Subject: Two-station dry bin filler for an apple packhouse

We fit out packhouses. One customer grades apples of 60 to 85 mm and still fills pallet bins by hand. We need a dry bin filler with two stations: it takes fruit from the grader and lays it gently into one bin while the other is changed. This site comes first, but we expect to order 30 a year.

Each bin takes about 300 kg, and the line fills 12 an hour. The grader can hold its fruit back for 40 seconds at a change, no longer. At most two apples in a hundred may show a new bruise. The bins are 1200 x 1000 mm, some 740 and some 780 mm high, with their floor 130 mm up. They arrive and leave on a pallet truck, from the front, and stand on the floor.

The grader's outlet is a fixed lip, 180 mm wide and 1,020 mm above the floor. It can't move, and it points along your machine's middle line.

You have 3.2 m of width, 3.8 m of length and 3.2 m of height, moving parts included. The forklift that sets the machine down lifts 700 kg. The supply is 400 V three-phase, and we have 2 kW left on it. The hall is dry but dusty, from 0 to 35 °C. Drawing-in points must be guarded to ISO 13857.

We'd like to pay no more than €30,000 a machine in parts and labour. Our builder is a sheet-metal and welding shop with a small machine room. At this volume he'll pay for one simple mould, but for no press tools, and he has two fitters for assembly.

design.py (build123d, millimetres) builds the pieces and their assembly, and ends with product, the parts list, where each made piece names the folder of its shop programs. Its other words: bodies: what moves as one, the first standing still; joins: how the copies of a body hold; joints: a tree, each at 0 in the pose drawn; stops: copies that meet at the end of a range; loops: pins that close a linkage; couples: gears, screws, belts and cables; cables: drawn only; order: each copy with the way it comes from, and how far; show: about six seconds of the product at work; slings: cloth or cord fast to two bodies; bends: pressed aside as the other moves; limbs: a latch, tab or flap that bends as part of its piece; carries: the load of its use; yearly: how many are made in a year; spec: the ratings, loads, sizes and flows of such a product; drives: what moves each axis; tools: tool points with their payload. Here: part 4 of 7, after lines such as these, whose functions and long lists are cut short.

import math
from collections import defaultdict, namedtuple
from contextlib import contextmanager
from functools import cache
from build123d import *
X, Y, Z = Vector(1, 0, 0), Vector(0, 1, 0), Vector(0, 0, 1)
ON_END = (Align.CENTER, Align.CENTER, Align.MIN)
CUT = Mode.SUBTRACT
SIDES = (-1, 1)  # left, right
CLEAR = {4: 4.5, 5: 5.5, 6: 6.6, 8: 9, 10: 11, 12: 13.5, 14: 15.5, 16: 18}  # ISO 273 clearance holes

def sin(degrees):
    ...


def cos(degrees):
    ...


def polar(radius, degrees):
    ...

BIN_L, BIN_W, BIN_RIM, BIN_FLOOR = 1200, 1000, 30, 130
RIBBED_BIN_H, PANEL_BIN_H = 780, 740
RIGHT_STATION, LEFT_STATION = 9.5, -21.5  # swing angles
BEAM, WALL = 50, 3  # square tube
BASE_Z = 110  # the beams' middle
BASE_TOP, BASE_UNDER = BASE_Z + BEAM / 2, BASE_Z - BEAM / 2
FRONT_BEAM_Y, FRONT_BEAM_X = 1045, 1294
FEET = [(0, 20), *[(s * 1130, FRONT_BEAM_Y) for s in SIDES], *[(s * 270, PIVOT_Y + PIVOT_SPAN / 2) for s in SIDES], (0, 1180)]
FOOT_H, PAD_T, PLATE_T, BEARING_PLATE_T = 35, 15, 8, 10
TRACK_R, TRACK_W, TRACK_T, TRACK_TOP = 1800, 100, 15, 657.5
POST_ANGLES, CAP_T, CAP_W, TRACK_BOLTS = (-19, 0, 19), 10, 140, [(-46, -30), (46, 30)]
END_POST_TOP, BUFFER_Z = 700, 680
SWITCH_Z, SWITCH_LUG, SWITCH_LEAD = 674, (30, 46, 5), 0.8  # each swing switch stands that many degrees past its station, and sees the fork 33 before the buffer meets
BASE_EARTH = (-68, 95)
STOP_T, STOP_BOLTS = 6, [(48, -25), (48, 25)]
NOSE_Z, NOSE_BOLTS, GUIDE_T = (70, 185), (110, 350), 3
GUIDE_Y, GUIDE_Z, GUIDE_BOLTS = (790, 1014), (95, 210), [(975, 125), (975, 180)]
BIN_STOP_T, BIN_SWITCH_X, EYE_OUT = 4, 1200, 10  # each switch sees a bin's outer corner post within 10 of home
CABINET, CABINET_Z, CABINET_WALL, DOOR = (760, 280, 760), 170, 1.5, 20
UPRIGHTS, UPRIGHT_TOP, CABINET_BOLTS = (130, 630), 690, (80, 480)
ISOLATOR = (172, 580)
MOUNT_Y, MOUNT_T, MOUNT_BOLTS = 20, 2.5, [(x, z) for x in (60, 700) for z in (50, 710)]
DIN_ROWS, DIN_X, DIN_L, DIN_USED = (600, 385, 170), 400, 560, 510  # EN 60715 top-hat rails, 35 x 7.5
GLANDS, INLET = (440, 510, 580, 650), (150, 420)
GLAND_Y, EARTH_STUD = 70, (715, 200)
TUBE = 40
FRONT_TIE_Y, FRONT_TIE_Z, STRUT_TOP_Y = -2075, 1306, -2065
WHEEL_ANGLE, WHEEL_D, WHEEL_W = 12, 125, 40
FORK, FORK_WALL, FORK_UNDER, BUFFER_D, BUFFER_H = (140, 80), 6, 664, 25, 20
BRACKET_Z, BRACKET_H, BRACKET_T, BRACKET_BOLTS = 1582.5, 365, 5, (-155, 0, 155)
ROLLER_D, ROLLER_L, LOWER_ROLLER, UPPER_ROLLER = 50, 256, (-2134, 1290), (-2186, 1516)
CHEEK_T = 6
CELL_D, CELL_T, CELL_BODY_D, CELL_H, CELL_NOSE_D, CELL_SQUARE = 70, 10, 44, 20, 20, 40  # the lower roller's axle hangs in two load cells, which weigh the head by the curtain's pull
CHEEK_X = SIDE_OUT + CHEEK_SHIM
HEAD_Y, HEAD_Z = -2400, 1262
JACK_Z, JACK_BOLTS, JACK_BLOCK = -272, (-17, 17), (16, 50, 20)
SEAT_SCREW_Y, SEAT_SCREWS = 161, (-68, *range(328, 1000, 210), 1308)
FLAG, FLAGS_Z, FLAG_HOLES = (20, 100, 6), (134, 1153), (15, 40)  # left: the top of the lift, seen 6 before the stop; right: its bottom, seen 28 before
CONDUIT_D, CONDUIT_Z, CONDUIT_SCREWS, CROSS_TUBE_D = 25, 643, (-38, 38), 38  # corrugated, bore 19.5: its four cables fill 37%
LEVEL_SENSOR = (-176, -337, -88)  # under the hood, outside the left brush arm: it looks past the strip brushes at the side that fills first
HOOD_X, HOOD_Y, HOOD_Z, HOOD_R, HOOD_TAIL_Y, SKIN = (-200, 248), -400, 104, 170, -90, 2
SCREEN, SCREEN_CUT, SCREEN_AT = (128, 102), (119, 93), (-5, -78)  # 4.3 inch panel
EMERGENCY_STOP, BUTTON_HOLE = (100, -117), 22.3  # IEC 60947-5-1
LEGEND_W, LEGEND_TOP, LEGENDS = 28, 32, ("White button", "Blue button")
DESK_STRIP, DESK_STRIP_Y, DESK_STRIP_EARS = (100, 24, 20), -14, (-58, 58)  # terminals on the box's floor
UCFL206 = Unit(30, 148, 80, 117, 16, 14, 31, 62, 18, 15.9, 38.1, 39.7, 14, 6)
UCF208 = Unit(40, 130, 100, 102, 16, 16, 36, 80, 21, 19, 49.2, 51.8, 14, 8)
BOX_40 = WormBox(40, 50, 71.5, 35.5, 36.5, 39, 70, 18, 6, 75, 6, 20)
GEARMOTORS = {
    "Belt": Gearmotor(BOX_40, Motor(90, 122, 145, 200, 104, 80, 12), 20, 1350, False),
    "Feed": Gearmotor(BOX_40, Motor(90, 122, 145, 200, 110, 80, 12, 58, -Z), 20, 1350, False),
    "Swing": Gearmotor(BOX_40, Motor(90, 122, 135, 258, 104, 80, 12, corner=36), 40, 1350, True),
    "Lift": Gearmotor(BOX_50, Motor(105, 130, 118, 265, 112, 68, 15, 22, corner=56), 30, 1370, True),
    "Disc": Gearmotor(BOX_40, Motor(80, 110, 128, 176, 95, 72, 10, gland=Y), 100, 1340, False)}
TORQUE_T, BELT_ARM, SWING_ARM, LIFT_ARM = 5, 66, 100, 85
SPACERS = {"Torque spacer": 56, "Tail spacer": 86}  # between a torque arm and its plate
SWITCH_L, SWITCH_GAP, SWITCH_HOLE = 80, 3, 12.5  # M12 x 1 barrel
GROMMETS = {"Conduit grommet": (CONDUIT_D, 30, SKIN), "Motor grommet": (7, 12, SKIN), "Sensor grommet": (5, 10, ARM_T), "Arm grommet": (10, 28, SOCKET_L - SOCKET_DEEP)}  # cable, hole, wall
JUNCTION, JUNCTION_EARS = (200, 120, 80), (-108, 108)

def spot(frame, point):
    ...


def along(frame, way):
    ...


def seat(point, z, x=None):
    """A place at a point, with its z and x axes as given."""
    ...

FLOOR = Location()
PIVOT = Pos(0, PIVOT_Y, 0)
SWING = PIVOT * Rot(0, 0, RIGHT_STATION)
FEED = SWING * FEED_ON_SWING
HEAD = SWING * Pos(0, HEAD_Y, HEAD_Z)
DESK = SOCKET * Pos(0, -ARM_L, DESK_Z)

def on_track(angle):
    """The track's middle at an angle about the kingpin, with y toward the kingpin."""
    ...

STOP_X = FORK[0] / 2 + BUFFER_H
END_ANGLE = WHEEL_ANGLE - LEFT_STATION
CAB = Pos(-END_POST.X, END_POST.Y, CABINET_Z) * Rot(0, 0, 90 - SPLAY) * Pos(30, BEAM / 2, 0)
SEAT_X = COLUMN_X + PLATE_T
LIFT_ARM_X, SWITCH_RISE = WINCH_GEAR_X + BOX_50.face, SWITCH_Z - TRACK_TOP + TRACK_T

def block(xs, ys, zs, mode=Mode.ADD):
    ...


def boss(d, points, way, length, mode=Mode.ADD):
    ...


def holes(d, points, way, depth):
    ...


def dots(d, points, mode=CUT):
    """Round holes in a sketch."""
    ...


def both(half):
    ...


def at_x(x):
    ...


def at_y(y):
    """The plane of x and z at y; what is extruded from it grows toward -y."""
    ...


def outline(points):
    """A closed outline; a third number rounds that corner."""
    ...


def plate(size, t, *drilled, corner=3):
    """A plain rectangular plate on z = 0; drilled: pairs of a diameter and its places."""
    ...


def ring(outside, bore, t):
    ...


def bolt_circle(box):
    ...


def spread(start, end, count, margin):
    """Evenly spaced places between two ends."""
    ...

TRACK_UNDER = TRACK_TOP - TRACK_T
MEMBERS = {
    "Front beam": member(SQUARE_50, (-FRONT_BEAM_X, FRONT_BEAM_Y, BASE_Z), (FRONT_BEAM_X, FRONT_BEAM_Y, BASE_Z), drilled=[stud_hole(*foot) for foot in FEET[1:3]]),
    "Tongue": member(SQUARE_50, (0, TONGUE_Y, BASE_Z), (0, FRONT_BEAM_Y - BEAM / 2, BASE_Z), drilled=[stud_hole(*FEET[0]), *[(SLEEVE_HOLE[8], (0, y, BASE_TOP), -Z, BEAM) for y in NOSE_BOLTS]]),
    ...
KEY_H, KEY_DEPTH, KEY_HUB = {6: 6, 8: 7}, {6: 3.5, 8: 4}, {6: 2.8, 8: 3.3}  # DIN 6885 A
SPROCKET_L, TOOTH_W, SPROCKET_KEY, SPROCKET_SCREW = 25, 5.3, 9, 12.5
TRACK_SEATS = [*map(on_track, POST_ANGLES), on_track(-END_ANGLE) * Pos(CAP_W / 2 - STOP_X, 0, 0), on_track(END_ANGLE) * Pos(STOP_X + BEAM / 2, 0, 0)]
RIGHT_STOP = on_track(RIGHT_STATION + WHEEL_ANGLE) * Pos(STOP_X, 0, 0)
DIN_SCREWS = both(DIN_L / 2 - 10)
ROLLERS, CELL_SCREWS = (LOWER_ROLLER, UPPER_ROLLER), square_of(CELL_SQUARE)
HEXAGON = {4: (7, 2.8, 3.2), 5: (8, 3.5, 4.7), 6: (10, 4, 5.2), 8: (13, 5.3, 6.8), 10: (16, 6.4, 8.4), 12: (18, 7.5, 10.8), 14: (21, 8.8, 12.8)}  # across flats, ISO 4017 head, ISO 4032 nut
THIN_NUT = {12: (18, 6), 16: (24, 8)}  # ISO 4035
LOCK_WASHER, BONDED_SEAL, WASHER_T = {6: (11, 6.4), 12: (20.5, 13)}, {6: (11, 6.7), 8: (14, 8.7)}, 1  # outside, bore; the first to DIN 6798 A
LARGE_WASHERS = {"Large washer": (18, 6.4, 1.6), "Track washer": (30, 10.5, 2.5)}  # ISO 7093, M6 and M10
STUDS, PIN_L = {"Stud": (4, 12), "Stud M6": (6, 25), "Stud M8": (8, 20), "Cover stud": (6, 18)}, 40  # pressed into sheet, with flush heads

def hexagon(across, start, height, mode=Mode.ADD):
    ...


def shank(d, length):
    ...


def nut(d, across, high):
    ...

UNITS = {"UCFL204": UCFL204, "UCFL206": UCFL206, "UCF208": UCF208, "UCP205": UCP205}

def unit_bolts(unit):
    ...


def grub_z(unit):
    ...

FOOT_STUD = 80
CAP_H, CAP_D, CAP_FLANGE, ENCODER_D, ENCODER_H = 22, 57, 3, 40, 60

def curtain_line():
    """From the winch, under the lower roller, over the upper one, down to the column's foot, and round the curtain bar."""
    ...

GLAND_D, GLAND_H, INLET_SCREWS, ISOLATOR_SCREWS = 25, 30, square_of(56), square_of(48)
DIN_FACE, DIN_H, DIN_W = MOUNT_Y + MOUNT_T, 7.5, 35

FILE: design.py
DEVICES = {  # what it is, width, height, depth, grams
    "Inverter": ("frequency inverter 0.55 kW, 3 x 400 V, 1.9 A, motor protection, earth leakage under 1.5 mA, RS-485, DIN rail", 72, 143, 128, 900),
    "Breaker": ("circuit breaker C10, 3-pole, 400 V, DIN rail", 54, 85, 70, 330),
    "Contactor": ("safety contactor 9 A, 400 V, coil 24 V 5 W, NC mirror contact, DIN rail", 45, 77, 86, 480),
    "Power supply": ("power supply 400 V to 24 V 5 A 120 W, DIN rail", 40, 125, 113, 650),
    "Controller": ("PLC 24 V, 14 inputs, 10 outputs, counter input, four 4-20 mA inputs, RS-485, DIN rail", 110, 100, 75, 420),
    "Safety relay": ("emergency stop relay 24 V, two channels, monitored reset, feedback loop, 3 NO, status output, DIN rail", 22.5, 99, 114, 200),
    "Brake relay": ("relay module 24 V, 8 A, DIN rail", 16, 80, 70, 60),
    "Terminal row": ("row of 40 terminal blocks 2.5 mm2 with earth and screen terminals, 800 V 24 A, DIN rail", 208, 50, 42, 370),
    "Earth block": ("earth terminal block with 12 clamps of 4 mm2, DIN rail", 60, 50, 42, 70)}


def make_cabinet():
    width, depth, height = CABINET
    with BuildPart() as part:
        block((0, width), (0, depth), (0, height))
        fillet(part.edges().filter_by(Axis.Y), 3)
        block((CABINET_WALL, width - CABINET_WALL), (CABINET_WALL, depth - CABINET_WALL), (CABINET_WALL, height - CABINET_WALL), CUT)
        block((20, width - 20), (depth - CABINET_WALL, depth), (20, height - 20), CUT)
        boss(16, [(x, 0, z) for x, z in MOUNT_BOLTS], Y, MOUNT_Y)
        boss(8, [(x, MOUNT_Y, z) for x, z in MOUNT_BOLTS], Y, 14)
        holes(CLEAR[6], [(*EARTH_STUD, 0)], Z, CABINET_WALL)
        holes(CLEAR[8], [(x, 0, z) for x in UPRIGHTS for z in CABINET_BOLTS], Y, CABINET_WALL)
        holes(GLAND_D + 0.2, [(x, GLAND_Y, 0) for x in GLANDS], Z, CABINET_WALL)
        for x, (y, z), bore, screws in ((0, ISOLATOR, 12, ISOLATOR_SCREWS), (width - CABINET_WALL, INLET, 58, INLET_SCREWS)):
            holes(bore, [(x, y, z)], X, CABINET_WALL)
            holes(CLEAR[4], [(x, y + a, z + b) for a, b in screws], X, CABINET_WALL)
    return part.part


DOOR_STUD, DOOR_STUD_L = Vector(680, CABINET[1] + DOOR - CABINET_WALL, 110), 12  # for its earth strap, on the hinges' side


def make_cabinet_door():
    width, depth, height = CABINET
    with BuildPart() as part:
        block((3, width - 3), (depth, depth + DOOR), (3, height - 3))
        fillet(part.edges().filter_by(Axis.Y) + part.edges().group_by(Axis.Y)[-1], 2.5)
        block((3 + CABINET_WALL, width - 3 - CABINET_WALL), (depth, depth + DOOR - CABINET_WALL), (3 + CABINET_WALL, height - 3 - CABINET_WALL), CUT)
        boss(28, [(45, depth + DOOR, z) for z in (150, height - 150)], Y, 5)  # quarter-turn locks
        boss(6, [DOOR_STUD], -Y, DOOR_STUD_L)
    return part.part


@cache
def make_din_rail():
    with BuildPart() as part:
        with BuildSketch(at_x(-DIN_L / 2)):
            hat = [(0, 13.5), (DIN_H - 1, 13.5), (DIN_H - 1, DIN_W / 2), (DIN_H, DIN_W / 2), (DIN_H, 12.5), (1, 12.5)]
            add(outline([(y, -z) for y, z in hat] + hat[::-1]))
        extrude(amount=DIN_L)
        holes(CLEAR[5], [(x, 0, 0) for x in DIN_SCREWS], Y, 1)
    return part.part


@cache
def make_device(name):
    _, width, height, depth, _ = DEVICES[name]
    with BuildPart() as part:
        block(both(width / 2), both(height / 2), (0, 0.7 * depth))
        block(both(width / 2), both(0.3 * height), (0, depth))
        for s in SIDES:  # the rail's clips
            block(both(min(width / 2, 10)), (s * DIN_W / 2, s * (DIN_W / 2 + 1.5)), (-3, 0))
            with BuildSketch(at_x(-min(width / 2, 10))):
                Polygon(*[(s * DIN_W / 2, -1), (s * (DIN_W / 2 - 0.5), -1), (s * DIN_W / 2, -3)][::s], align=None)
            extrude(amount=min(width, 20))
    return part.part


@cache
def make_gland():
    with BuildPart() as part:
        shank(GLAND_D, 9)
        hexagon(30, 0, 7)
        boss(GLAND_D + 1, [(0, 0, 7)], Z, GLAND_H - 7)
        hexagon(30, 12, 12)
        holes(17, [(0, 0, GLAND_H)], -Z, GLAND_H + 9)
    return part.part


@cache
def make_gland_nut():
    return nut(GLAND_D, 32, 6)


def make_inlet():  # IEC 60309
    with BuildPart() as part:
        with BuildSketch():
            RectangleRounded(72, 72, 6)
            dots(CLEAR[4], INLET_SCREWS)
        extrude(amount=5)
        boss(56, [(0, 0, -25)], Z, 85)
        holes(50, [(0, 0, 60)], -Z, 38)
        boss(5, [(*polar(13, 72 * k), 22) for k in range(5)], Z, 30)
    return part.part


def make_isolator_plate():
    return plate((64, 64), 6, (12, [(0, 0)]), (CLEAR[4], ISOLATOR_SCREWS), corner=5)


def make_isolator_body():
    with BuildPart() as part:
        block(both(29), both(29), (-48, 0))
        boss(8, [(0, 0, 0)], Z, 20)
        holes(4, ISOLATOR_SCREWS, -Z, 12)
    return part.part


def make_isolator_knob():
    with BuildPart() as part:
        boss(54, [(0, 0, 6)], Z, 10)
        with BuildSketch(Plane.XY.offset(16)):
            SlotOverall(54, 14)
        extrude(amount=16)
        holes(8, [(0, 0, 6)], Z, 14)
    return part.part


BARREL_D, BARREL_L, BEZEL_D, BEZEL_H, CONTACTS_DEEP = 22, 14, 29.5, 11, 50


@cache
def make_barrel():
    with BuildPart() as part:
        shank(BARREL_D, BARREL_L)
        boss(BEZEL_D, [(0, 0, 0)], Z, BEZEL_H)
        holes(22.5, [(0, 0, BEZEL_H)], -Z, 6)
    return part.part


@cache
def make_barrel_nut():
    return ring(29, BARREL_D, 5)


@cache
def make_contact_block():
    with BuildPart() as part:
        block(both(15), both(20), (-CONTACTS_DEEP, -BARREL_L))
    return part.part


@cache
def make_button():
    with BuildPart() as part:
        boss(22.5, [(0, 0, BEZEL_H - 6)], Z, 6)
    return part.part


def make_mushroom():
    with BuildPart() as part:
        boss(40, [(0, 0, 20)], Z, 19)
        fillet(part.edges().sort_by(Axis.Z)[-1], 8)
        boss(22.5, [(0, 0, BEZEL_H - 6)], Z, 20)
    return part.part


def make_stop_label():
    return ring(60, BUTTON_HOLE, 1)


@cache
def make_legend_plate():
    with BuildPart() as part:
        with BuildSketch():
            half = LEGEND_W / 2
            add(outline([(-half, -half, half), (half, -half, half), (half, LEGEND_TOP, 2), (-half, LEGEND_TOP, 2)]))
            Circle(BUTTON_HOLE / 2, mode=CUT)
        extrude(amount=1)
    return part.part


STRIP_POLES, STRIP_EAR_T = 12, 4


def make_desk_terminals():
    long, wide, high = DESK_STRIP
    with BuildPart() as part:
        block(both(long / 2), both(wide / 2), (0, high))
        with BuildSketch():
            SlotCenterToCenter(DESK_STRIP_EARS[1] - DESK_STRIP_EARS[0], 12)
            dots(CLEAR[4], [(x, 0) for x in DESK_STRIP_EARS])
        extrude(amount=STRIP_EAR_T)
        holes(3, [(x, y, high) for x in spread(*both(long / 2), STRIP_POLES, 6) for y in both(wide / 3)], -Z, 10)
    return part.part


SCREEN_FACE, SCREEN_DEEP = (95, 56), 31


def make_screen():
    with BuildPart() as part:
        with BuildSketch():
            RectangleRounded(*SCREEN, 5)
        extrude(amount=5)
        block(both(SCREEN_CUT[0] / 2 - 0.5), both(SCREEN_CUT[1] / 2 - 0.5), (-SCREEN_DEEP, 0))
        block(both(SCREEN_FACE[0] / 2), both(SCREEN_FACE[1] / 2), (3.5, 5), CUT)
        for s in SIDES:  # the clamps' hooks
            block((s * (SCREEN_CUT[0] / 2 - 2), s * SCREEN_CUT[0]), both(10), (-14, -10), CUT)
    return part.part


def make_screen_glass():
    with BuildPart() as part:
        block(both(SCREEN_FACE[0] / 2), both(SCREEN_FACE[1] / 2), (3.5, 4.5))
    return part.part


def make_screen_clamp():
    with BuildPart() as part:
        side = SCREEN_CUT[0] / 2 - 0.5
        with BuildSketch(at_y(10)):
            Polygon((side, -SKIN), (side, -10), (side - 0.6, -14), (side, -14), (side, -20), (side + 1.5, -20), (side + 1.5, -6), (side + 8, -6), (side + 8, -SKIN), align=None)
        extrude(amount=20)
    return part.part


@cache
def make_switch():
    """An M12 x 1 barrel that looks along z from z = 0."""
    with BuildPart() as part:
        shank(12, SWITCH_L)
    return part.part


PLUNGER_L, PLUNGER_ROLLER = 10, 9.5


def make_slack_switch():
    with BuildPart() as part:
        add(make_switch())
        boss(8, [(0, 0, 0)], Z, PLUNGER_L)
        boss(PLUNGER_ROLLER, [(-2, 0, PLUNGER_L)], X, 4)
    return part.part


CELL_LEAD = (CELL_D / 2, 0, (CELL_T + CELL_H) / 2)


def make_load_cell():
    """Its flange lies on z = 0, and its nose reaches through the cheek to the axle; the lead leaves along x."""
    with BuildPart() as part:
        boss(CELL_D, [(0, 0, 0)], Z, CELL_T)
        boss(CELL_BODY_D, [(0, 0, 0)], Z, CELL_H)
        shank(CELL_NOSE_D, CHEEK_T)
        boss(8, [CELL_LEAD], -X, CELL_D / 4)
        holes(CELL_BODY_D - 6, [(0, 0, 0)], Z, 1)
        boss(CELL_NOSE_D, [(0, 0, 0)], Z, 1)  # only the flange touches the cheek
        holes(CLEAR[10], [(0, 0, CELL_H)], -Z, CELL_H + CHEEK_T)
        holes(CLEAR[5], [(*screw, 0) for screw in CELL_SCREWS], Z, CELL_T)
    return part.part


JUNCTION_EAR_T, JUNCTION_GLAND_L = 4, 20
JUNCTION_GLANDS = {  # box: for each cable its gland's end of the box, y and z, and the cable's diameter
    "Junction box": {"power": (-1, -28, 26, 16), "feed": (-1, 22, 56, 9), "frame earth": (1, 46, 24, 4), "swing": (1, 20, 24, 10), "lift": (1, 20, 56, 10), "fingers": (1, -44, 24, 7), "disc": (1, -44, 56, 7), "column earth": (1, -18, 40, 4)},
    "Signal box": {"signals": (-1, 28, 26, 12), "desk": (1, -44, 24, 10), "encoder": (1, -18, 24, 5), "top": (1, -18, 56, 5), "slack": (1, 18, 24, 5), "bottom": (1, 18, 56, 5), "level": (1, 44, 24, 5),
                   "left cell": (1, -44, 56, 5), "right cell": (1, 44, 56, 5)}}


def make_junction_box(name):
    long, wide, high = JUNCTION
    with BuildPart() as part:
        with BuildSketch():
            RectangleRounded(long, wide, 6)
        extrude(amount=high)
        block(both(long / 2 - 3), both(wide / 2 - 3), (3, high - 3), CUT)
        with BuildSketch():
            SlotCenterToCenter(JUNCTION_EARS[1] - JUNCTION_EARS[0], 14)
            dots(CLEAR[5], [(x, 0) for x in JUNCTION_EARS])
        extrude(amount=JUNCTION_EAR_T)
        for end, y, z, d in JUNCTION_GLANDS[name].values():
            boss(d + 13, [(end * long / 2, y, z)], X * end, JUNCTION_GLAND_L)
    return part.part


CLIP_LEGS = 1.6
Clip = namedtuple("Clip", "bore reach axis")
CLIPS = {name: Clip(d, d / 2 + 7.5, d / 2 + 3) for name, d in (("Clip", CONDUIT_D), ("Cable clip", 7), ("Sensor clip", 5))}


@cache
def make_clip(name):
    """Its screw is at the origin, and what it holds runs along y."""
    bore, reach, axis = CLIPS[name]
    with BuildPart() as part:
        boss(2 * axis, [(-reach, -6, axis)], Y, 12)
        block((-reach, 6), both(6), (0, CLIP_LEGS))
        holes(bore, [(-reach, -6, axis)], Y, 12)
        holes(5.3, [(0, 0, 0)], Z, CLIP_LEGS)
        holes(10, [(0, 0, CLIP_LEGS)], Z, 2 * axis)
    return part.part


@cache
def make_grommet(name):
    """Its groove holds a wall from z = 0 down."""
    bore, hole, wall = GROMMETS[name]
    with BuildPart() as part:
        with BuildSketch(Plane.XZ):
            inside, groove, rim, barb = bore / 2, hole / 2, hole / 2 + 2.5, 0.55 * hole
            Polygon((inside, 2), (rim, 2), (rim, 0), (groove, 0), (groove, -wall), (barb, -wall), (groove - 0.5, -wall - 2), (inside, -wall - 2), align=None)
        revolve(axis=Axis.Z)
    return part.part


LUG_T, LUG_BARREL = 1, (10, 20)


@cache
def make_earth_lug():
    """A crimped ring terminal; the wire leaves along x."""
    with BuildPart() as part:
        with BuildSketch():
            Circle(6)
            Rectangle(LUG_BARREL[1], 5, align=(Align.MIN, Align.CENTER))
            Circle(3.2, mode=CUT)
        extrude(amount=LUG_T)
        boss(5, [(LUG_BARREL[0], 0, 3)], X, LUG_BARREL[1] - LUG_BARREL[0])
    return part.part


# ---------------------------------------------------------------- the bins that it fills

BIN_CORNER, BIN_POCKET, BIN_FLUTE, BIN_HOLE_DEEP, VENT_W = 22, 24, 3, 15, 7
BIN_SKIN = BIN_RIM - BIN_POCKET
BIN_WALLS = [(Rot(0, 0, 90 * k) * seat((0, -(BIN_L if k % 2 else BIN_W) / 2, 0), -Y, X), (BIN_W if k % 2 else BIN_L) / 2) for k in range(4)]  # x from a wall's middle, y up, z outward; its half width
PANEL_POST, PANEL_UNDER, PANEL_FOOT_H, PANEL_HOLES = 140, 95, 25, [(22, 0, 175), (22, 493, 105)]

RIBBED_POST, RIBBED_FOOT_H, RIBBED_PAD, RIBBED_PAD_OFF = (163, 115), 50, (128, 85, 28), -13
FOOT_SPIGOT, FOOT_PEG_D, FOOT_PEGS, FOOT_PEG_Z = (145, 95, 48), 14, (-58, 15), 82
RIBBED_UNDER, RIBBED_DIP, DIP_U, DIP_RAMP = 118, 10, 80, 45  # the lower edge dips at the middle and at the posts
LEVEL_RIBS, BIN_RIB, SMALL_RIB, SMALL_RIBS, POST_RIB = (205, 290, 419, 546, 676, 735), 6, 4, 10, 34
BIN_STRIP, PLAQUE_U, PLAQUE_Z = 55, 150, (536, 620)
RIM_LIP, RIM_POCKET, RIM_NOTCH, NOTCH_DEEP = 8, 11, (0.26, 0.69), 12  # the notch's ends, as shares of the way to the post
STACK_LIP, STACK_DEEP, STACK_MIDDLE, STACK_CORNER = 16, 25, 92, 0.8  # recesses for the feet of a bin on top
BULGE_DEPTHS, BULGE_FLANK, BULGE_TOP, BULGE_SLOPE = (4, 15), 50, 668, 25  # each wall has two panels that swell outward between the ribs
FLUTE_W, FLUTES = 18, ((16, 150), (68, RIBBED_FOOT_H), (120, RIBBED_FOOT_H))  # from the post's edge; where each ends
VENT_H, VENT_PITCH, VENTS, VENT_ROWS, STRIP_VENT_ROWS = 35, 20, 7, (262, 343, 393, 470, 517, 602), (343, 470)
DRAIN_D, DRAIN_ROWS, SILL_SLOTS, SILL_HOLE = 6, (700, 750), [(u, z) for u in (250, 372) for z in (143, 190)], (14, 40, 128)


def patches(cells, sides=SIDES):
    """Rectangles given by their spans, on these sides of a wall's middle."""
    return [wall_patch([(a, low), (b, low), (b, high), (a, high)], s) for (a, b), (low, high) in cells for s in sides]


def wall_patch(corners, side):
    return Face(Wire.make_polygon([(side * u, z) for u, z in corners][::side]))


def round_patch(d, u, z):
    return Face(Wire.make_circle(d / 2)).moved(Pos(u, z))


def bin_corners(long, wide):
    return [Pos(x, y) * Rot(0, 0, 180 * (x < 0)) for x in both((BIN_L - long) / 2) for y in both((BIN_W - wide) / 2)]


def ribbed_pockets(post, side):
    """What is sunk into half a wall from outside, by depth; post: where the corner post begins."""
    rib, under, lip = post - POST_RIB, RIBBED_UNDER - RIBBED_DIP, RIBBED_BIN_H - RIM_LIP
    rows = [(low + BIN_RIB / 2, high - BIN_RIB / 2) for low, high in zip(LEVEL_RIBS, LEVEL_RIBS[1:])]
    bays, by_post = [(BIN_STRIP, (rib - BIN_RIB) / 2), ((rib + BIN_RIB) / 2, rib - BIN_RIB / 2)], (rib + BIN_RIB / 2, post)
    pitch = (bays[1][1] + SMALL_RIB / 2) / SMALL_RIBS
    cells = [(k * pitch + SMALL_RIB / 2, (k + 1) * pitch - SMALL_RIB / 2) for k in range(SMALL_RIBS)]
    pockets = [(bay, row) for bay in bays for row in rows[:3]] + [(by_post, row) for row in rows] + [(cell, row) for cell in cells for row in rows[3:]]
    (near, far), top = (share * post for share in RIM_NOTCH), LEVEL_RIBS[-1] + BIN_RIB / 2
    notch = [(near, 0), (near + NOTCH_DEEP, -NOTCH_DEEP), (far - NOTCH_DEEP, -NOTCH_DEEP), (far, 0)]
    return {
        BIN_L / 2: [wall_patch([(0, 0), (post, 0), (post, under), (post - DIP_RAMP, RIBBED_UNDER), (DIP_U + DIP_RAMP, RIBBED_UNDER), (DIP_U, under), (0, under)], side)],
        BIN_RIM: [wall_patch([(u, RIBBED_BIN_H + z) for u, z in notch], side)],
        BIN_POCKET: patches(pockets, [side]),
        RIM_POCKET: [wall_patch([(0, top), (bays[1][1], top), (bays[1][1], lip), *[(u, lip + z) for u, z in notch[::-1]], (0, lip)], side), *patches([(by_post, (top, lip))], [side])]}

def ribbed_piercings(post):
    """Vents, holes and flutes in half a long wall, by depth."""
    middle = (post - POST_RIB) / 2
    slots = [(middle + s * k * VENT_PITCH, z) for s in SIDES for k in range(1, VENTS + 1) for z in VENT_ROWS]
    slots = [(u, z) for u, z in slots if z < PLAQUE_Z[0] or u > PLAQUE_U] + [((k + 0.5) * VENT_PITCH, z) for k in range(2) for z in STRIP_VENT_ROWS]
    slots = [(u + VENT_PITCH / 2 * (z > PLAQUE_Z[0]) * (1 if u < middle else -1), z) for u, z in slots]  # the top row lies between the small ribs
    return {
        BIN_RIM: patches([((u - VENT_W / 2, u + VENT_W / 2), (z - VENT_H / 2, z + VENT_H / 2)) for u, z in slots], [1]),
        BIN_HOLE_DEEP: [round_patch(*SILL_HOLE), *patches([((u - 2.5, u + 2.5), (z - 6, z + 6)) for u, z in SILL_SLOTS], [1])],
        BIN_FLUTE: patches([((post + u - FLUTE_W / 2, post + u + FLUTE_W / 2), (end, RIBBED_BIN_H - RIM_LIP)) for u, end in FLUTES], [1])}


def bulge(post, side, inset):
    """A wall panel's swelling as seen from outside, or, inset by the skin, its hollow as seen from inside."""
    rib, (crest, valley), root, start = post - POST_RIB, BULGE_DEPTHS, BIN_POCKET + inset, BIN_STRIP - BIN_SKIN + inset
    plan = [(start, BIN_POCKET), (start, crest), (rib / 2, valley), (rib - BULGE_FLANK, crest), (rib - BIN_RIB, BIN_POCKET)]
    with BuildPart() as part:
        with BuildSketch(at_y(BULGE_TOP)):
            add(outline([(side * u, -depth - inset) for u, depth in plan]))
        extrude(amount=BULGE_TOP - LEVEL_RIBS[0])
        split(bisect_by=Plane((0, BULGE_TOP - inset, -root), z_dir=(0, -sin(BULGE_SLOPE), -cos(BULGE_SLOPE))))
    return part.part


def make_ribbed_bin():
    """The front right quarter, mirrored twice."""
    halves = [(place, half - post, side) for (place, half), post, side in zip(BIN_WALLS, RIBBED_POST, (1, -1))]
    (front, long_post, _), (_, short_post, _) = halves
    right, near = BIN_L / 2 - BIN_RIM, BIN_RIM - BIN_W / 2

    def sink(place, cuts):
        for depth, faces in cuts.items():
            extrude([face.moved(place) for face in faces], amount=-depth, mode=CUT, clean=False)

    with BuildPart() as part:
        with BuildSketch(Plane.XY.offset(RIBBED_FOOT_H)):
            add(outline([(0, 0), (0, -BIN_W / 2), (BIN_L / 2, -BIN_W / 2, BIN_CORNER), (BIN_L / 2, 0)]))
        extrude(amount=RIBBED_BIN_H - RIBBED_FOOT_H)
        with BuildSketch(Plane.XY.offset(BIN_FLOOR)):
            add(outline([(0, 0), (0, near), (long_post - 15, near), (right - 20, near + 20, 70), (right, 15 - short_post), (right, 0)]))
        extrude(amount=RIBBED_BIN_H, mode=CUT)
        with BuildSketch(Plane.XY.offset(RIBBED_BIN_H - STACK_DEEP)):
            x, y = BIN_L / 2 - STACK_LIP, STACK_LIP - BIN_W / 2
            add(outline([(STACK_CORNER * long_post, y), (x, y, BIN_CORNER), (x, -STACK_CORNER * short_post), (STACK_CORNER * long_post, -STACK_CORNER * short_post)]))
            Rectangle(2 * STACK_MIDDLE, -2 * y)
            Rectangle(2 * x, 2 * STACK_MIDDLE)
        extrude(amount=STACK_DEEP, mode=CUT)
        add(make_ribbed_bin_foot().moved(bin_corners(*RIBBED_POST)[2]), mode=CUT)
        for place, post, side in halves:
            sink(place, ribbed_pockets(post, side))
            extrude(patches([((0, PLAQUE_U), PLAQUE_Z)], [side])[0].moved(place), amount=-BIN_POCKET)
            add(bulge(post, side, 0).moved(place))
            add(bulge(post, side, BIN_SKIN).moved(place), mode=CUT)
            drains = [((k + 0.5) * (post - POST_RIB) / SMALL_RIBS, z) for k in range(SMALL_RIBS) for z in DRAIN_ROWS]
            sink(place * Pos(0, 0, -RIM_POCKET), {BIN_RIM: [round_patch(DRAIN_D, side * u, z) for u, z in drains if z == DRAIN_ROWS[0] or RIM_NOTCH[0] < u / post < RIM_NOTCH[1]]})
        sink(front, ribbed_piercings(long_post))
        mirror(about=Plane.YZ)
        mirror(about=Plane.XZ)
    return part.part


def panel_wall(post):
    """Flutes, pockets and vents of a wall; post: where the corner post begins."""
    flutes = [((post + u, post + u + 22), (PANEL_FOOT_H + 25, PANEL_BIN_H - 25)) for u in (28, 78)]
    pockets = [((45, post), (165, 610))] + [(span, (z, z + 21)) for span in ((45, post / 2 + 20), (post / 2 + 25, post)) for z in range(622, 720, 26)]
    return flutes, pockets, [((u, u + VENT_W), (z, z + 42)) for u in range(95, int(post) - 45, 21) for z in range(215, 560, 62)]


def make_panel_bin():
    with BuildPart() as part:
        with BuildSketch(Plane.XY.offset(PANEL_FOOT_H)):
            RectangleRounded(BIN_L, BIN_W, BIN_CORNER)
        extrude(amount=PANEL_BIN_H - PANEL_FOOT_H)
        block(both(BIN_L / 2), both(BIN_W / 2 - PANEL_POST), (0, PANEL_UNDER), CUT)
        block(both(BIN_L / 2 - PANEL_POST), both(BIN_W / 2), (0, PANEL_UNDER), CUT)
        with BuildSketch(Plane.XY.offset(BIN_FLOOR)):
            RectangleRounded(BIN_L - 2 * BIN_RIM, BIN_W - 2 * BIN_RIM, 30)
        extrude(amount=PANEL_BIN_H, mode=CUT)
        for k, depth in enumerate((BIN_FLUTE, BIN_POCKET, BIN_RIM)):
            extrude([face.moved(place) for place, half in BIN_WALLS for face in patches(panel_wall(half - PANEL_POST)[k])], amount=-depth, mode=CUT, clean=False)
        mouths = [round_patch(d, x, z).moved(place) for place, _ in BIN_WALLS[::2] for d, u, z in PANEL_HOLES for x in sorted({-u, u})]
        extrude(mouths, amount=-BIN_HOLE_DEEP, mode=CUT, clean=False)
    return part.part


@cache
def make_ribbed_bin_foot():
    """Plugs into a corner post, and snaps into it with its pegs; x points outward."""
    with BuildPart() as part:
        with BuildSketch():
            with Locations((RIBBED_PAD_OFF, 0)):
                RectangleRounded(*RIBBED_PAD[:2], 12)
        extrude(amount=RIBBED_PAD[2])
        with BuildSketch(Plane.XY.offset(RIBBED_PAD[2])):
            x, y = (size / 2 for size in RIBBED_POST)
            add(outline([(-x, -y), (x, -y, BIN_CORNER), (x, y, BIN_CORNER), (-x, y)]))
        extrude(amount=RIBBED_FOOT_H - RIBBED_PAD[2])
        with Locations((0, 0, RIBBED_FOOT_H)):
            Box(*FOOT_SPIGOT, align=ON_END)
        boss(FOOT_PEG_D, [(u, -y, FOOT_PEG_Z) for u in FOOT_PEGS], Y, 2 * y)
    return part.part


@cache
def make_panel_bin_foot():
    return plate((PANEL_POST - 24, PANEL_POST - 24), PANEL_FOOT_H, corner=12)


# ---------------------------------------------------------------- where every copy sits, and the order of assembly

AT, BODIES, JOINS, STEPS = defaultdict(list), defaultdict(list), [], [[]]
FASTENERS = {}  # name: kind, thread, length


def numbers(vector):
    return [round(c, 6) for c in vector]


class Site:
    """Places copies on one body, in one frame's coordinates, and notes each step of the assembly."""

    def __init__(self, body, frame):
        self.body, self.frame = body, frame

    def at(self, place=FLOOR, body=None):
        return Site(body or self.body, self.frame * place)

    def copy(self, name, place=FLOOR):
        AT[name].append(self.frame * place)
        BODIES[self.body].append(f"{name}-{len(AT[name])}")
        return BODIES[self.body][-1]

    def step(self, copies, way, travel=100):
        STEPS[-1].append({"put": copies, "from": numbers(along(self.frame, way)), "travel": travel})
        return copies

    def then(self, *moves):
        """The last step's way goes on round a corner."""
        last = STEPS[-1][-1]
        last["path"] = [numbers(Vector(last.pop("from")) * last.pop("travel")), *[numbers(along(self.frame, move)) for move in moves]]

    def swung(self, point, axis, angle):
        """The last step's piece comes to its place with a turn."""
        STEPS[-1][-1]["turn"] = {"at": numbers(spot(self.frame, point)), "axis": numbers(along(self.frame, axis)), "angle": angle}

    def put(self, name, place=FLOOR, way=Z, travel=100, **joins):
        """One copy; a keyword names a join, and the copies that it is joined to."""
        copy = self.step([self.copy(name, place)], way, travel)[0]
        JOINS.extend([copy, other, join] for join, others in joins.items() for other in others)
        return copy

    def member(self, name, place=FLOOR, way=Z, travel=100, **joins):
        return self.put(name, place * MEMBERS[name].place, way, travel, **joins)

    def sleeves(self, name, tube, mouths, into):
        """Welded through a tube, so that a bolt doesn't crush it."""
        for mouth in mouths:
            self.put(name, seat(mouth, into.cross(Vector(1, 2, 3)), into), -into, MEMBERS[name].length + 5, weld=[tube])

    def fasten(self, kind, size, length, points, way, travel=20, singly=False):
        """Screws whose heads, or nuts that, bear on the points and face that way."""
        name = f"{kind} M{size}" + f"x{length}" * bool(length)
        FASTENERS[name] = kind, size, length
        for batch in [[point] for point in points] if singly else [points]:
            self.step([self.copy(name, seat(point, way)) for point in batch], way, (length or travel) + 2)

    def bolts(self, size, length, points, way, singly=False):
        self.fasten("Bolt", size, length, points, way, singly=singly)

    def buttons(self, size, length, points, way, singly=False):
        self.fasten("Button screw", size, length, points, way, singly=singly)

    def nuts(self, size, points, way):
        self.fasten("Nut", size, 0, points, way)

    def weld_nuts(self, size, points, way, sheet, *moves):
        """On a sheet too thin to tap; moves: the way on, where the straight one is shut."""
        nuts = self.step([self.copy(f"Weld nut M{size}", seat(point, way)) for point in points], way, 8)
        JOINS.extend([nut, sheet, "weld"] for nut in nuts)
        if moves:
            self.then(*moves)

    def clinch_nuts(self, points, way, sheet, *moves):
        nuts = self.step([self.copy("Clinch nut", seat(point, way)) for point in points], way, 8)
        JOINS.extend([nut, sheet, "press"] for nut in nuts)
        if moves:
            self.then(*moves)

    def studs(self, name, points, way, sheet):
        """Pressed in from behind; the points lie on the sheet's far face."""
        studs = self.step([self.copy(name, seat(point, way)) for point in points], -way, STUDS[name][1] + 2)
        JOINS.extend([stud, sheet, "press"] for stud in studs)

    def large_washers(self, points, way, travel=5, name="Large washer"):
        """Gives the points on their faces."""
        self.step([self.copy(name, seat(point, way)) for point in points], way, travel)
        return [Vector(point) + way * LARGE_WASHERS[name][2] for point in points]

    def jack_screw(self, name, length, tip, block, way):
        """An M8 bolt through a jack block, with its lock nut."""
        with self.group(f"{name} jack", way, length + 2):
            self.bolts(8, length, [Vector(tip) + way * length], way)
            self.fasten("Nut", 8, 0, [Vector(block) + way * (JACK_BLOCK[2] / 2 + HEXAGON[8][2])], -way, length)

    def washered_bolts(self, washer, size, length, points, way, *moves):
        self.step([self.copy(f"{washer} M{size}", seat(point, way)) for point in points], way, 5)
        if moves:
            self.then(*moves)
        self.bolts(size, length, [Vector(point) + way * WASHER_T for point in points], way)
        if moves:
            self.then(*moves)

    def through_bolts(self, size, length, points, way, grip):
        self.bolts(size, length, points, way)
        self.nuts(size, [Vector(point) - way * grip for point in points], -way)

    def set_screw(self, size, length, tip, way):
        self.fasten("Set screw", size, length, [Vector(tip) + way * length], way)

    @contextmanager
    def group(self, name, way=Z, travel=100):
        STEPS.append([])
        yield
        steps = STEPS.pop()
        STEPS[-1].append({"group": name, "steps": steps})
        self.step([f"@{name}"], way, travel)


def bearing_unit(site, name, body, travel=60):
    """Along the site's z, with its inner ring on the body that turns in it."""
    site.step([site.copy(f"{name} housing"), site.at(body=body).copy(f"{name} insert")], Z, travel)


def lock_insert(site, name, body):
    unit = UNITS[name]
    site.at(body=body).set_screw(unit.grub, unit.grub - 1 - (unit.grub > 6), (0, unit.bore / 2, grub_z(unit)), Y)


def flange_unit(site, name, body, travel=60, lock=True):
    bearing_unit(site, name, body, travel)
    site.bolts(UNITS[name].bolt, 25 if name == "UCFL204" else 30, unit_bolts(UNITS[name]), Z)
    if lock:
        lock_insert(site, name, body)


def ball_bearing(site, name, body, shaft, bore):
    """Pressed in along the site's z; the site's body carries the inner ring."""
    inner, outer = site.step([site.copy(f"{name} inner ring"), site.at(body=body).copy(f"{name} outer ring")], Z, 30)
    JOINS.extend([[inner, shaft, "press"], [outer, bore, "press"]])


def key(site, bore, wide, long):
    """In a keyway at the site's origin that faces x."""
    site.put(f"Key {wide}x{long}", Pos(bore / 2 - KEY_DEPTH[wide], 0, 0), X, 8)


def cross_pin(site, hub, way=X):
    site.put("Spring pin", seat((0, 0, 0), X), way, PIN_L + 2, press=[hub])


def switch(site, out, wall, name="Proximity switch", nut_way=(Z * 20,)):
    """Looks along the site's z and stands out of a wall, with a nut on each side."""
    site.fasten("Thin nut", 12, 0, [(0, 0, -out)], Z, 1)
    site.then(*nut_way)
    site.put(name, way=-Z, travel=SWITCH_L)
    site.fasten("Thin nut", 12, 0, [(0, 0, -out - wall)], -Z, SWITCH_L - out - wall)


def earth_point(site):
    """A lug on bare metal, in a tapped hole at the site's origin."""
    site.put("Lock washer M6", travel=5)
    site.put("Earth lug", Pos(0, 0, WASHER_T), travel=5)
    site.bolts(6, 8, [(0, 0, WASHER_T + LUG_T)], Z)


MOTORS = {}  # drive: its gearmotor's kind, the stator's frame, and the copies of stator, rotor and worm wheel


def gearmotor(site, drive, kind, body, terminals, outer, arm=None, arm_turn=0, wheel_turn=0):
    """Slid onto the site's z from the side that outer gives, with its torque arm on the other face."""
    box, motor, _, _, brake = GEARMOTORS[kind]
    flange = site.at(seat((box.flange, box.centres, 0), X, terminals))
    with site.group(f"{drive} drive", Z * outer, 2 * box.sleeve + 15):
        rotor, wheel, stator = flange.at(body=f"{drive} rotor").copy(f"{kind} rotor"), site.at(body=body).copy(f"{kind} worm wheel", Rot(0, 0, wheel_turn)), flange.copy(f"{kind} stator")
        site.step([site.copy(f"{kind} gear case"), stator, rotor, wheel, flange.copy(f"{kind} cowl"), *[flange.copy(f"{kind} brake") for _ in range(brake)]], Z)
        if arm:
            site.put(arm, Pos(0, 0, -outer * (box.face + TORQUE_T / 2) - TORQUE_T / 2) * Rot(0, 0, arm_turn), -Z * outer, 20)
            site.bolts(box.screw, 2 * box.screw + 4 * (box.screw == 6), [(*p, -outer * (box.face + TORQUE_T)) for p in bolt_circle(box)], -Z * outer)
    MOTORS[drive] = kind, flange.frame, stator, rotor, wheel


def shaft_end(site, kind, body, outer, washer="End washer", cap="Shaft cap"):
    box, face = GEARMOTORS[kind].box, site.at(Rot(90 - 90 * outer, 0, 0))
    face.at(body=body).put(washer, Pos(0, 0, box.sleeve), Z, 10)
    face.at(body=body).washered_bolts("Lock washer", 6, 16, [(0, 0, box.sleeve + 3)], Z)
    face.put(cap, Pos(0, 0, box.face), Z, 30)
    face.bolts(box.screw, 12, [(*p, box.face + CAP_FLANGE) for p in bolt_circle(box)[::2]], Z)


def shaft_drive(site, drive, kind, body, terminals, outer, arm, reach, arm_turn, spacer="Torque spacer"):
    """A size 40 gearmotor on its keyed shaft, tied by a spacer and a bolt to the plate behind it."""
    eye = Vector(polar(reach, arm_turn))
    key(site.at(body=body), BOX_40.bore, 6, 32)
    site.put(spacer, seat(eye - Z * outer * (SPACERS[spacer] + TORQUE_T + BOX_40.face), X, Z * outer), Z * outer, 20)
    gearmotor(site, drive, kind, body, terminals, outer, arm, arm_turn)
    site.bolts(8, SPACERS[spacer] + 14, [eye - Z * outer * BOX_40.face], Z * outer)
    shaft_end(site, kind, body, outer)


def sprocket(site, name, travel=40, keyed=True):
    if keyed:
        key(site.at(Pos(0, 0, SPROCKET_KEY)), 20, 6, 20)
    copy = site.put(name, travel=travel)
    site.set_screw(6, 6, (10 - KEY_DEPTH[6] + KEY_H[6] if keyed else UCFL206.bore / 2 - 1, 0, SPROCKET_SCREW), X)
    return copy


def wind(site, name, place=FLOOR, how="wound"):
    STEPS[-1].append({"put": [site.copy(name, place)], "in_place": how})
    return STEPS[-1][-1]["put"][0]


def turned_over(side, z):
    """The left copy of a piece that is symmetric about its own level middle plane."""
    return Pos(0, 0, z) * Rot(0, 90 - 90 * side, 0) * Pos(0, 0, -z)


def sideways(side, near, thick):
    """The left or right copy of a plate that is drawn from x = 0 to its thickness."""
    return Pos(near if side > 0 else -near - thick, 0, 0)


def side_name(side):
    return "Left" if side < 0 else "Right"


base, frame, feed, column = Site("base", FLOOR), Site("frame", SWING), Site("frame", FEED), Site("column", HEAD)
pivot, cabinet, desk = base.at(PIVOT), base.at(CAB), Site("frame", DESK)
KINGPIN_UNITS = [pivot.at(Pos(0, 0, BASE_TOP + PAD_T)), pivot.at(Pos(0, 0, BASE_TOP) * Rot(0, 180, 90))]  # back to back: the lower one hangs between the beams


def build_base():
    front = base.member("Front beam")
    base.sleeves("Beam sleeve", base.member("Tongue", weld=[front]), [(0, y, BASE_TOP) for y in NOSE_BOLTS], -Z)
    spine = base.member("Spine", weld=[front])
    side_beams = {}
    for s in SIDES:
        tie = base.member("Tie", turned_over(s, BASE_Z), weld=[front])
        side_beams[s] = base.member("Side beam", turned_over(s, BASE_Z), weld=[tie])
        base.member("Track beam", turned_over(s, BASE_Z), weld=[spine, tie])
        base.put("Beam end", sideways(s, FRONT_BEAM_X, PLATE_T), X * s, weld=[front])
    for place, under in zip((*TRACK_SEATS[:3], TRACK_SEATS[-1]), ("Track beam-1", spine, "Track beam-2", side_beams[1])):
        pivot.put("Post cap", place * Pos(0, 0, TRACK_UNDER - CAP_T), weld=[pivot.member("Track post", place, weld=[under])])
    end = pivot.at(on_track(-END_ANGLE) * Pos(-STOP_X - BEAM / 2, 0, 0))
    post = end.member("End post", weld=[side_beams[-1]])
    end.put("Post lid", Pos(0, 0, END_POST_TOP), weld=[post])
    end.put("Post cap", Pos((BEAM + CAP_W) / 2, 0, TRACK_UNDER - CAP_T), X, weld=[post])
    beams = [base.member("Pivot beam", weld=[spine, *side_beams.values()]), base.member("Rear beam", weld=side_beams.values())]
    pivot.put("Pivot plate", Pos(0, 0, BASE_TOP), weld=beams)
    for foot, beam in zip(FEET, ("Tongue-1", front, front, beams[1], beams[1], spine)):
        base.put("Foot pad", Pos(*foot, BASE_UNDER - PAD_T) * Rot(0, 0, 90 * (foot[0] == 0)), -Z, weld=[beam])
    base.put("Bin stop", Pos(0, FRONT_BEAM_Y - BEAM / 2, 0), -Y, weld=[front])
    for place in BIN_EYES:
        Site("base", place).put("Switch lug", Pos(0, SWITCH_LUG[1] / 2 - SWITCH_RISE, -EYE_OUT - SWITCH_LUG[2]), Y, weld=[front])
    for x in UPRIGHTS:
        upright = cabinet.member("Upright", Pos(x, -BEAM / 2, -CABINET_Z), weld=[side_beams[-1]])
        cabinet.put("Post lid", Pos(x, -BEAM / 2, UPRIGHT_TOP - CABINET_Z), weld=[upright])
        cabinet.sleeves("Beam sleeve", upright, [(x, 0, z) for z in CABINET_BOLTS], -Y)
    for foot in FEET:
        with base.group(f"foot {len(AT['Foot stud']) + 1}", -Z, FOOT_STUD):
            base.step([base.copy(name, Pos(*foot, FOOT_H)) for name in ("Foot stud", "Foot base")], Z)
            base.fasten("Thin nut", 16, 0, [(*foot, BASE_UNDER - PAD_T - THIN_NUT[16][1])], Z, FOOT_STUD)
    for site in KINGPIN_UNITS:
        bearing_unit(site, "UCF208", "frame")
    KINGPIN_UNITS[0].through_bolts(UCF208.bolt, 65, unit_bolts(UCF208), Z, 2 * UCF208.flange + PAD_T)


def fit_base():
    for y in NOSE_BOLTS:
        base.put("Nose spacer", seat((0, y, BASE_TOP), X, Z))
    with base.group("nose", Z, 130):
        base.put("Nose plate", Pos(0, 0, NOSE_Z[1]), weld=[base.put("Nose guide", Pos(0, 0, NOSE_Z[0]))])
    base.through_bolts(8, 110, [(0, y, NOSE_Z[1] + GUIDE_T) for y in NOSE_BOLTS], Z, NOSE_Z[1] + GUIDE_T - BASE_UNDER)
    for s in SIDES:
        with base.group(f"{side_name(s).lower()} side guide", -X * s, 25):
            guide = base.put("Side guide", Pos(s * (FRONT_BEAM_X - GUIDE_T), 0, sum(GUIDE_Z) / 2) * turned_over(s, 0))
            base.studs("Stud M8", [(s * (FRONT_BEAM_X - GUIDE_T), *bolt) for bolt in GUIDE_BOLTS], X * s, guide)
        base.then(Y * -120)
        base.nuts(8, [(s * (FRONT_BEAM_X + PLATE_T), *bolt) for bolt in GUIDE_BOLTS], X * s)
    with pivot.group("track"):
        track = pivot.put("Track", Pos(0, 0, TRACK_UNDER))
        for place in SWITCH_SEATS:
            pivot.at(place).put("Switch lug", seat((0, -TRACK_W / 2, TRACK_UNDER + SWITCH_LUG[1] / 2), -Y, X), -Y, weld=[track])
    for place in TRACK_SEATS:
        cap = pivot.at(place)
        cap.bolts(10, 25, cap.large_washers([(*bolt, TRACK_UNDER - CAP_T) for bolt in TRACK_BOLTS], -Z, name="Track washer"), -Z)
    stop = pivot.at(RIGHT_STOP * Pos(0, 0, TRACK_TOP))
    stop.put("Swing stop")
    stop.bolts(8, 20, [(*bolt, STOP_T) for bolt in STOP_BOLTS], Z)
    for place in SWING_SWITCHES:
        switch(Site("base", place), (TRACK_W - FORK[1]) / 2 - SWITCH_GAP, SWITCH_LUG[2])
    earth_point(Site("base", BASE_LUG))
    for place in BIN_EYES:
        switch(Site("base", place), EYE_OUT, SWITCH_LUG[2], "Light switch")


SWITCH_SEATS = [on_track(RIGHT_STATION + WHEEL_ANGLE + SWITCH_LEAD), on_track(-END_ANGLE - SWITCH_LEAD)]
SWING_SWITCHES = [PIVOT * place * seat((0, -FORK[1] / 2 - SWITCH_GAP, SWITCH_Z), Y, X) for place in SWITCH_SEATS]  # the fork passes their faces
LIFT_SWITCH_X = SEAT_X + FLAG[2] + 2.5
BASE_LUG, CABINET_LUG = PIVOT * seat((*BASE_EARTH, BASE_TOP + PAD_T), Z, -X), CAB * seat((*EARTH_STUD, CABINET_WALL), Z, -X)
BIN_EYES = [seat((s * BIN_SWITCH_X, FRONT_BEAM_Y - BEAM / 2 + 1, BASE_TOP + SWITCH_RISE), -Y, X) for s in SIDES]
LIFT_SWITCHES = [SWING * seat((s * LIFT_SWITCH_X, HEAD_Y + SEAT_SCREW_Y, BRACKET_Z), -X * s, -Y) for s in SIDES]
LEVEL_EYE = HEAD * seat(Vector(LEVEL_SENSOR) - Z * EYE_OUT, -Z)
SLACK_Y, SLACK_LUG_Z = FRONT_TIE_Y + TUBE / 2 + SWITCH_RISE, FRONT_TIE_Z - 11


def slack_seat():
    """The switch whose roller the taut curtain holds up."""
    (y0, z0), (y1, z1, _) = curtain_line()[:2]
    rise = (z1 - z0) / (y1 - y0)
    return seat((0, SLACK_Y, z0 + (SLACK_Y - y0) * rise + PLUNGER_ROLLER / 2 * math.hypot(1, rise) + PLUNGER_L), -Z, X)


SLACK_SWITCH = SWING * slack_seat()
LOAD_CELLS = [frame.at(seat((s * (CHEEK_X + CHEEK_T), *LOWER_ROLLER), X * s, Z)) for s in SIDES]
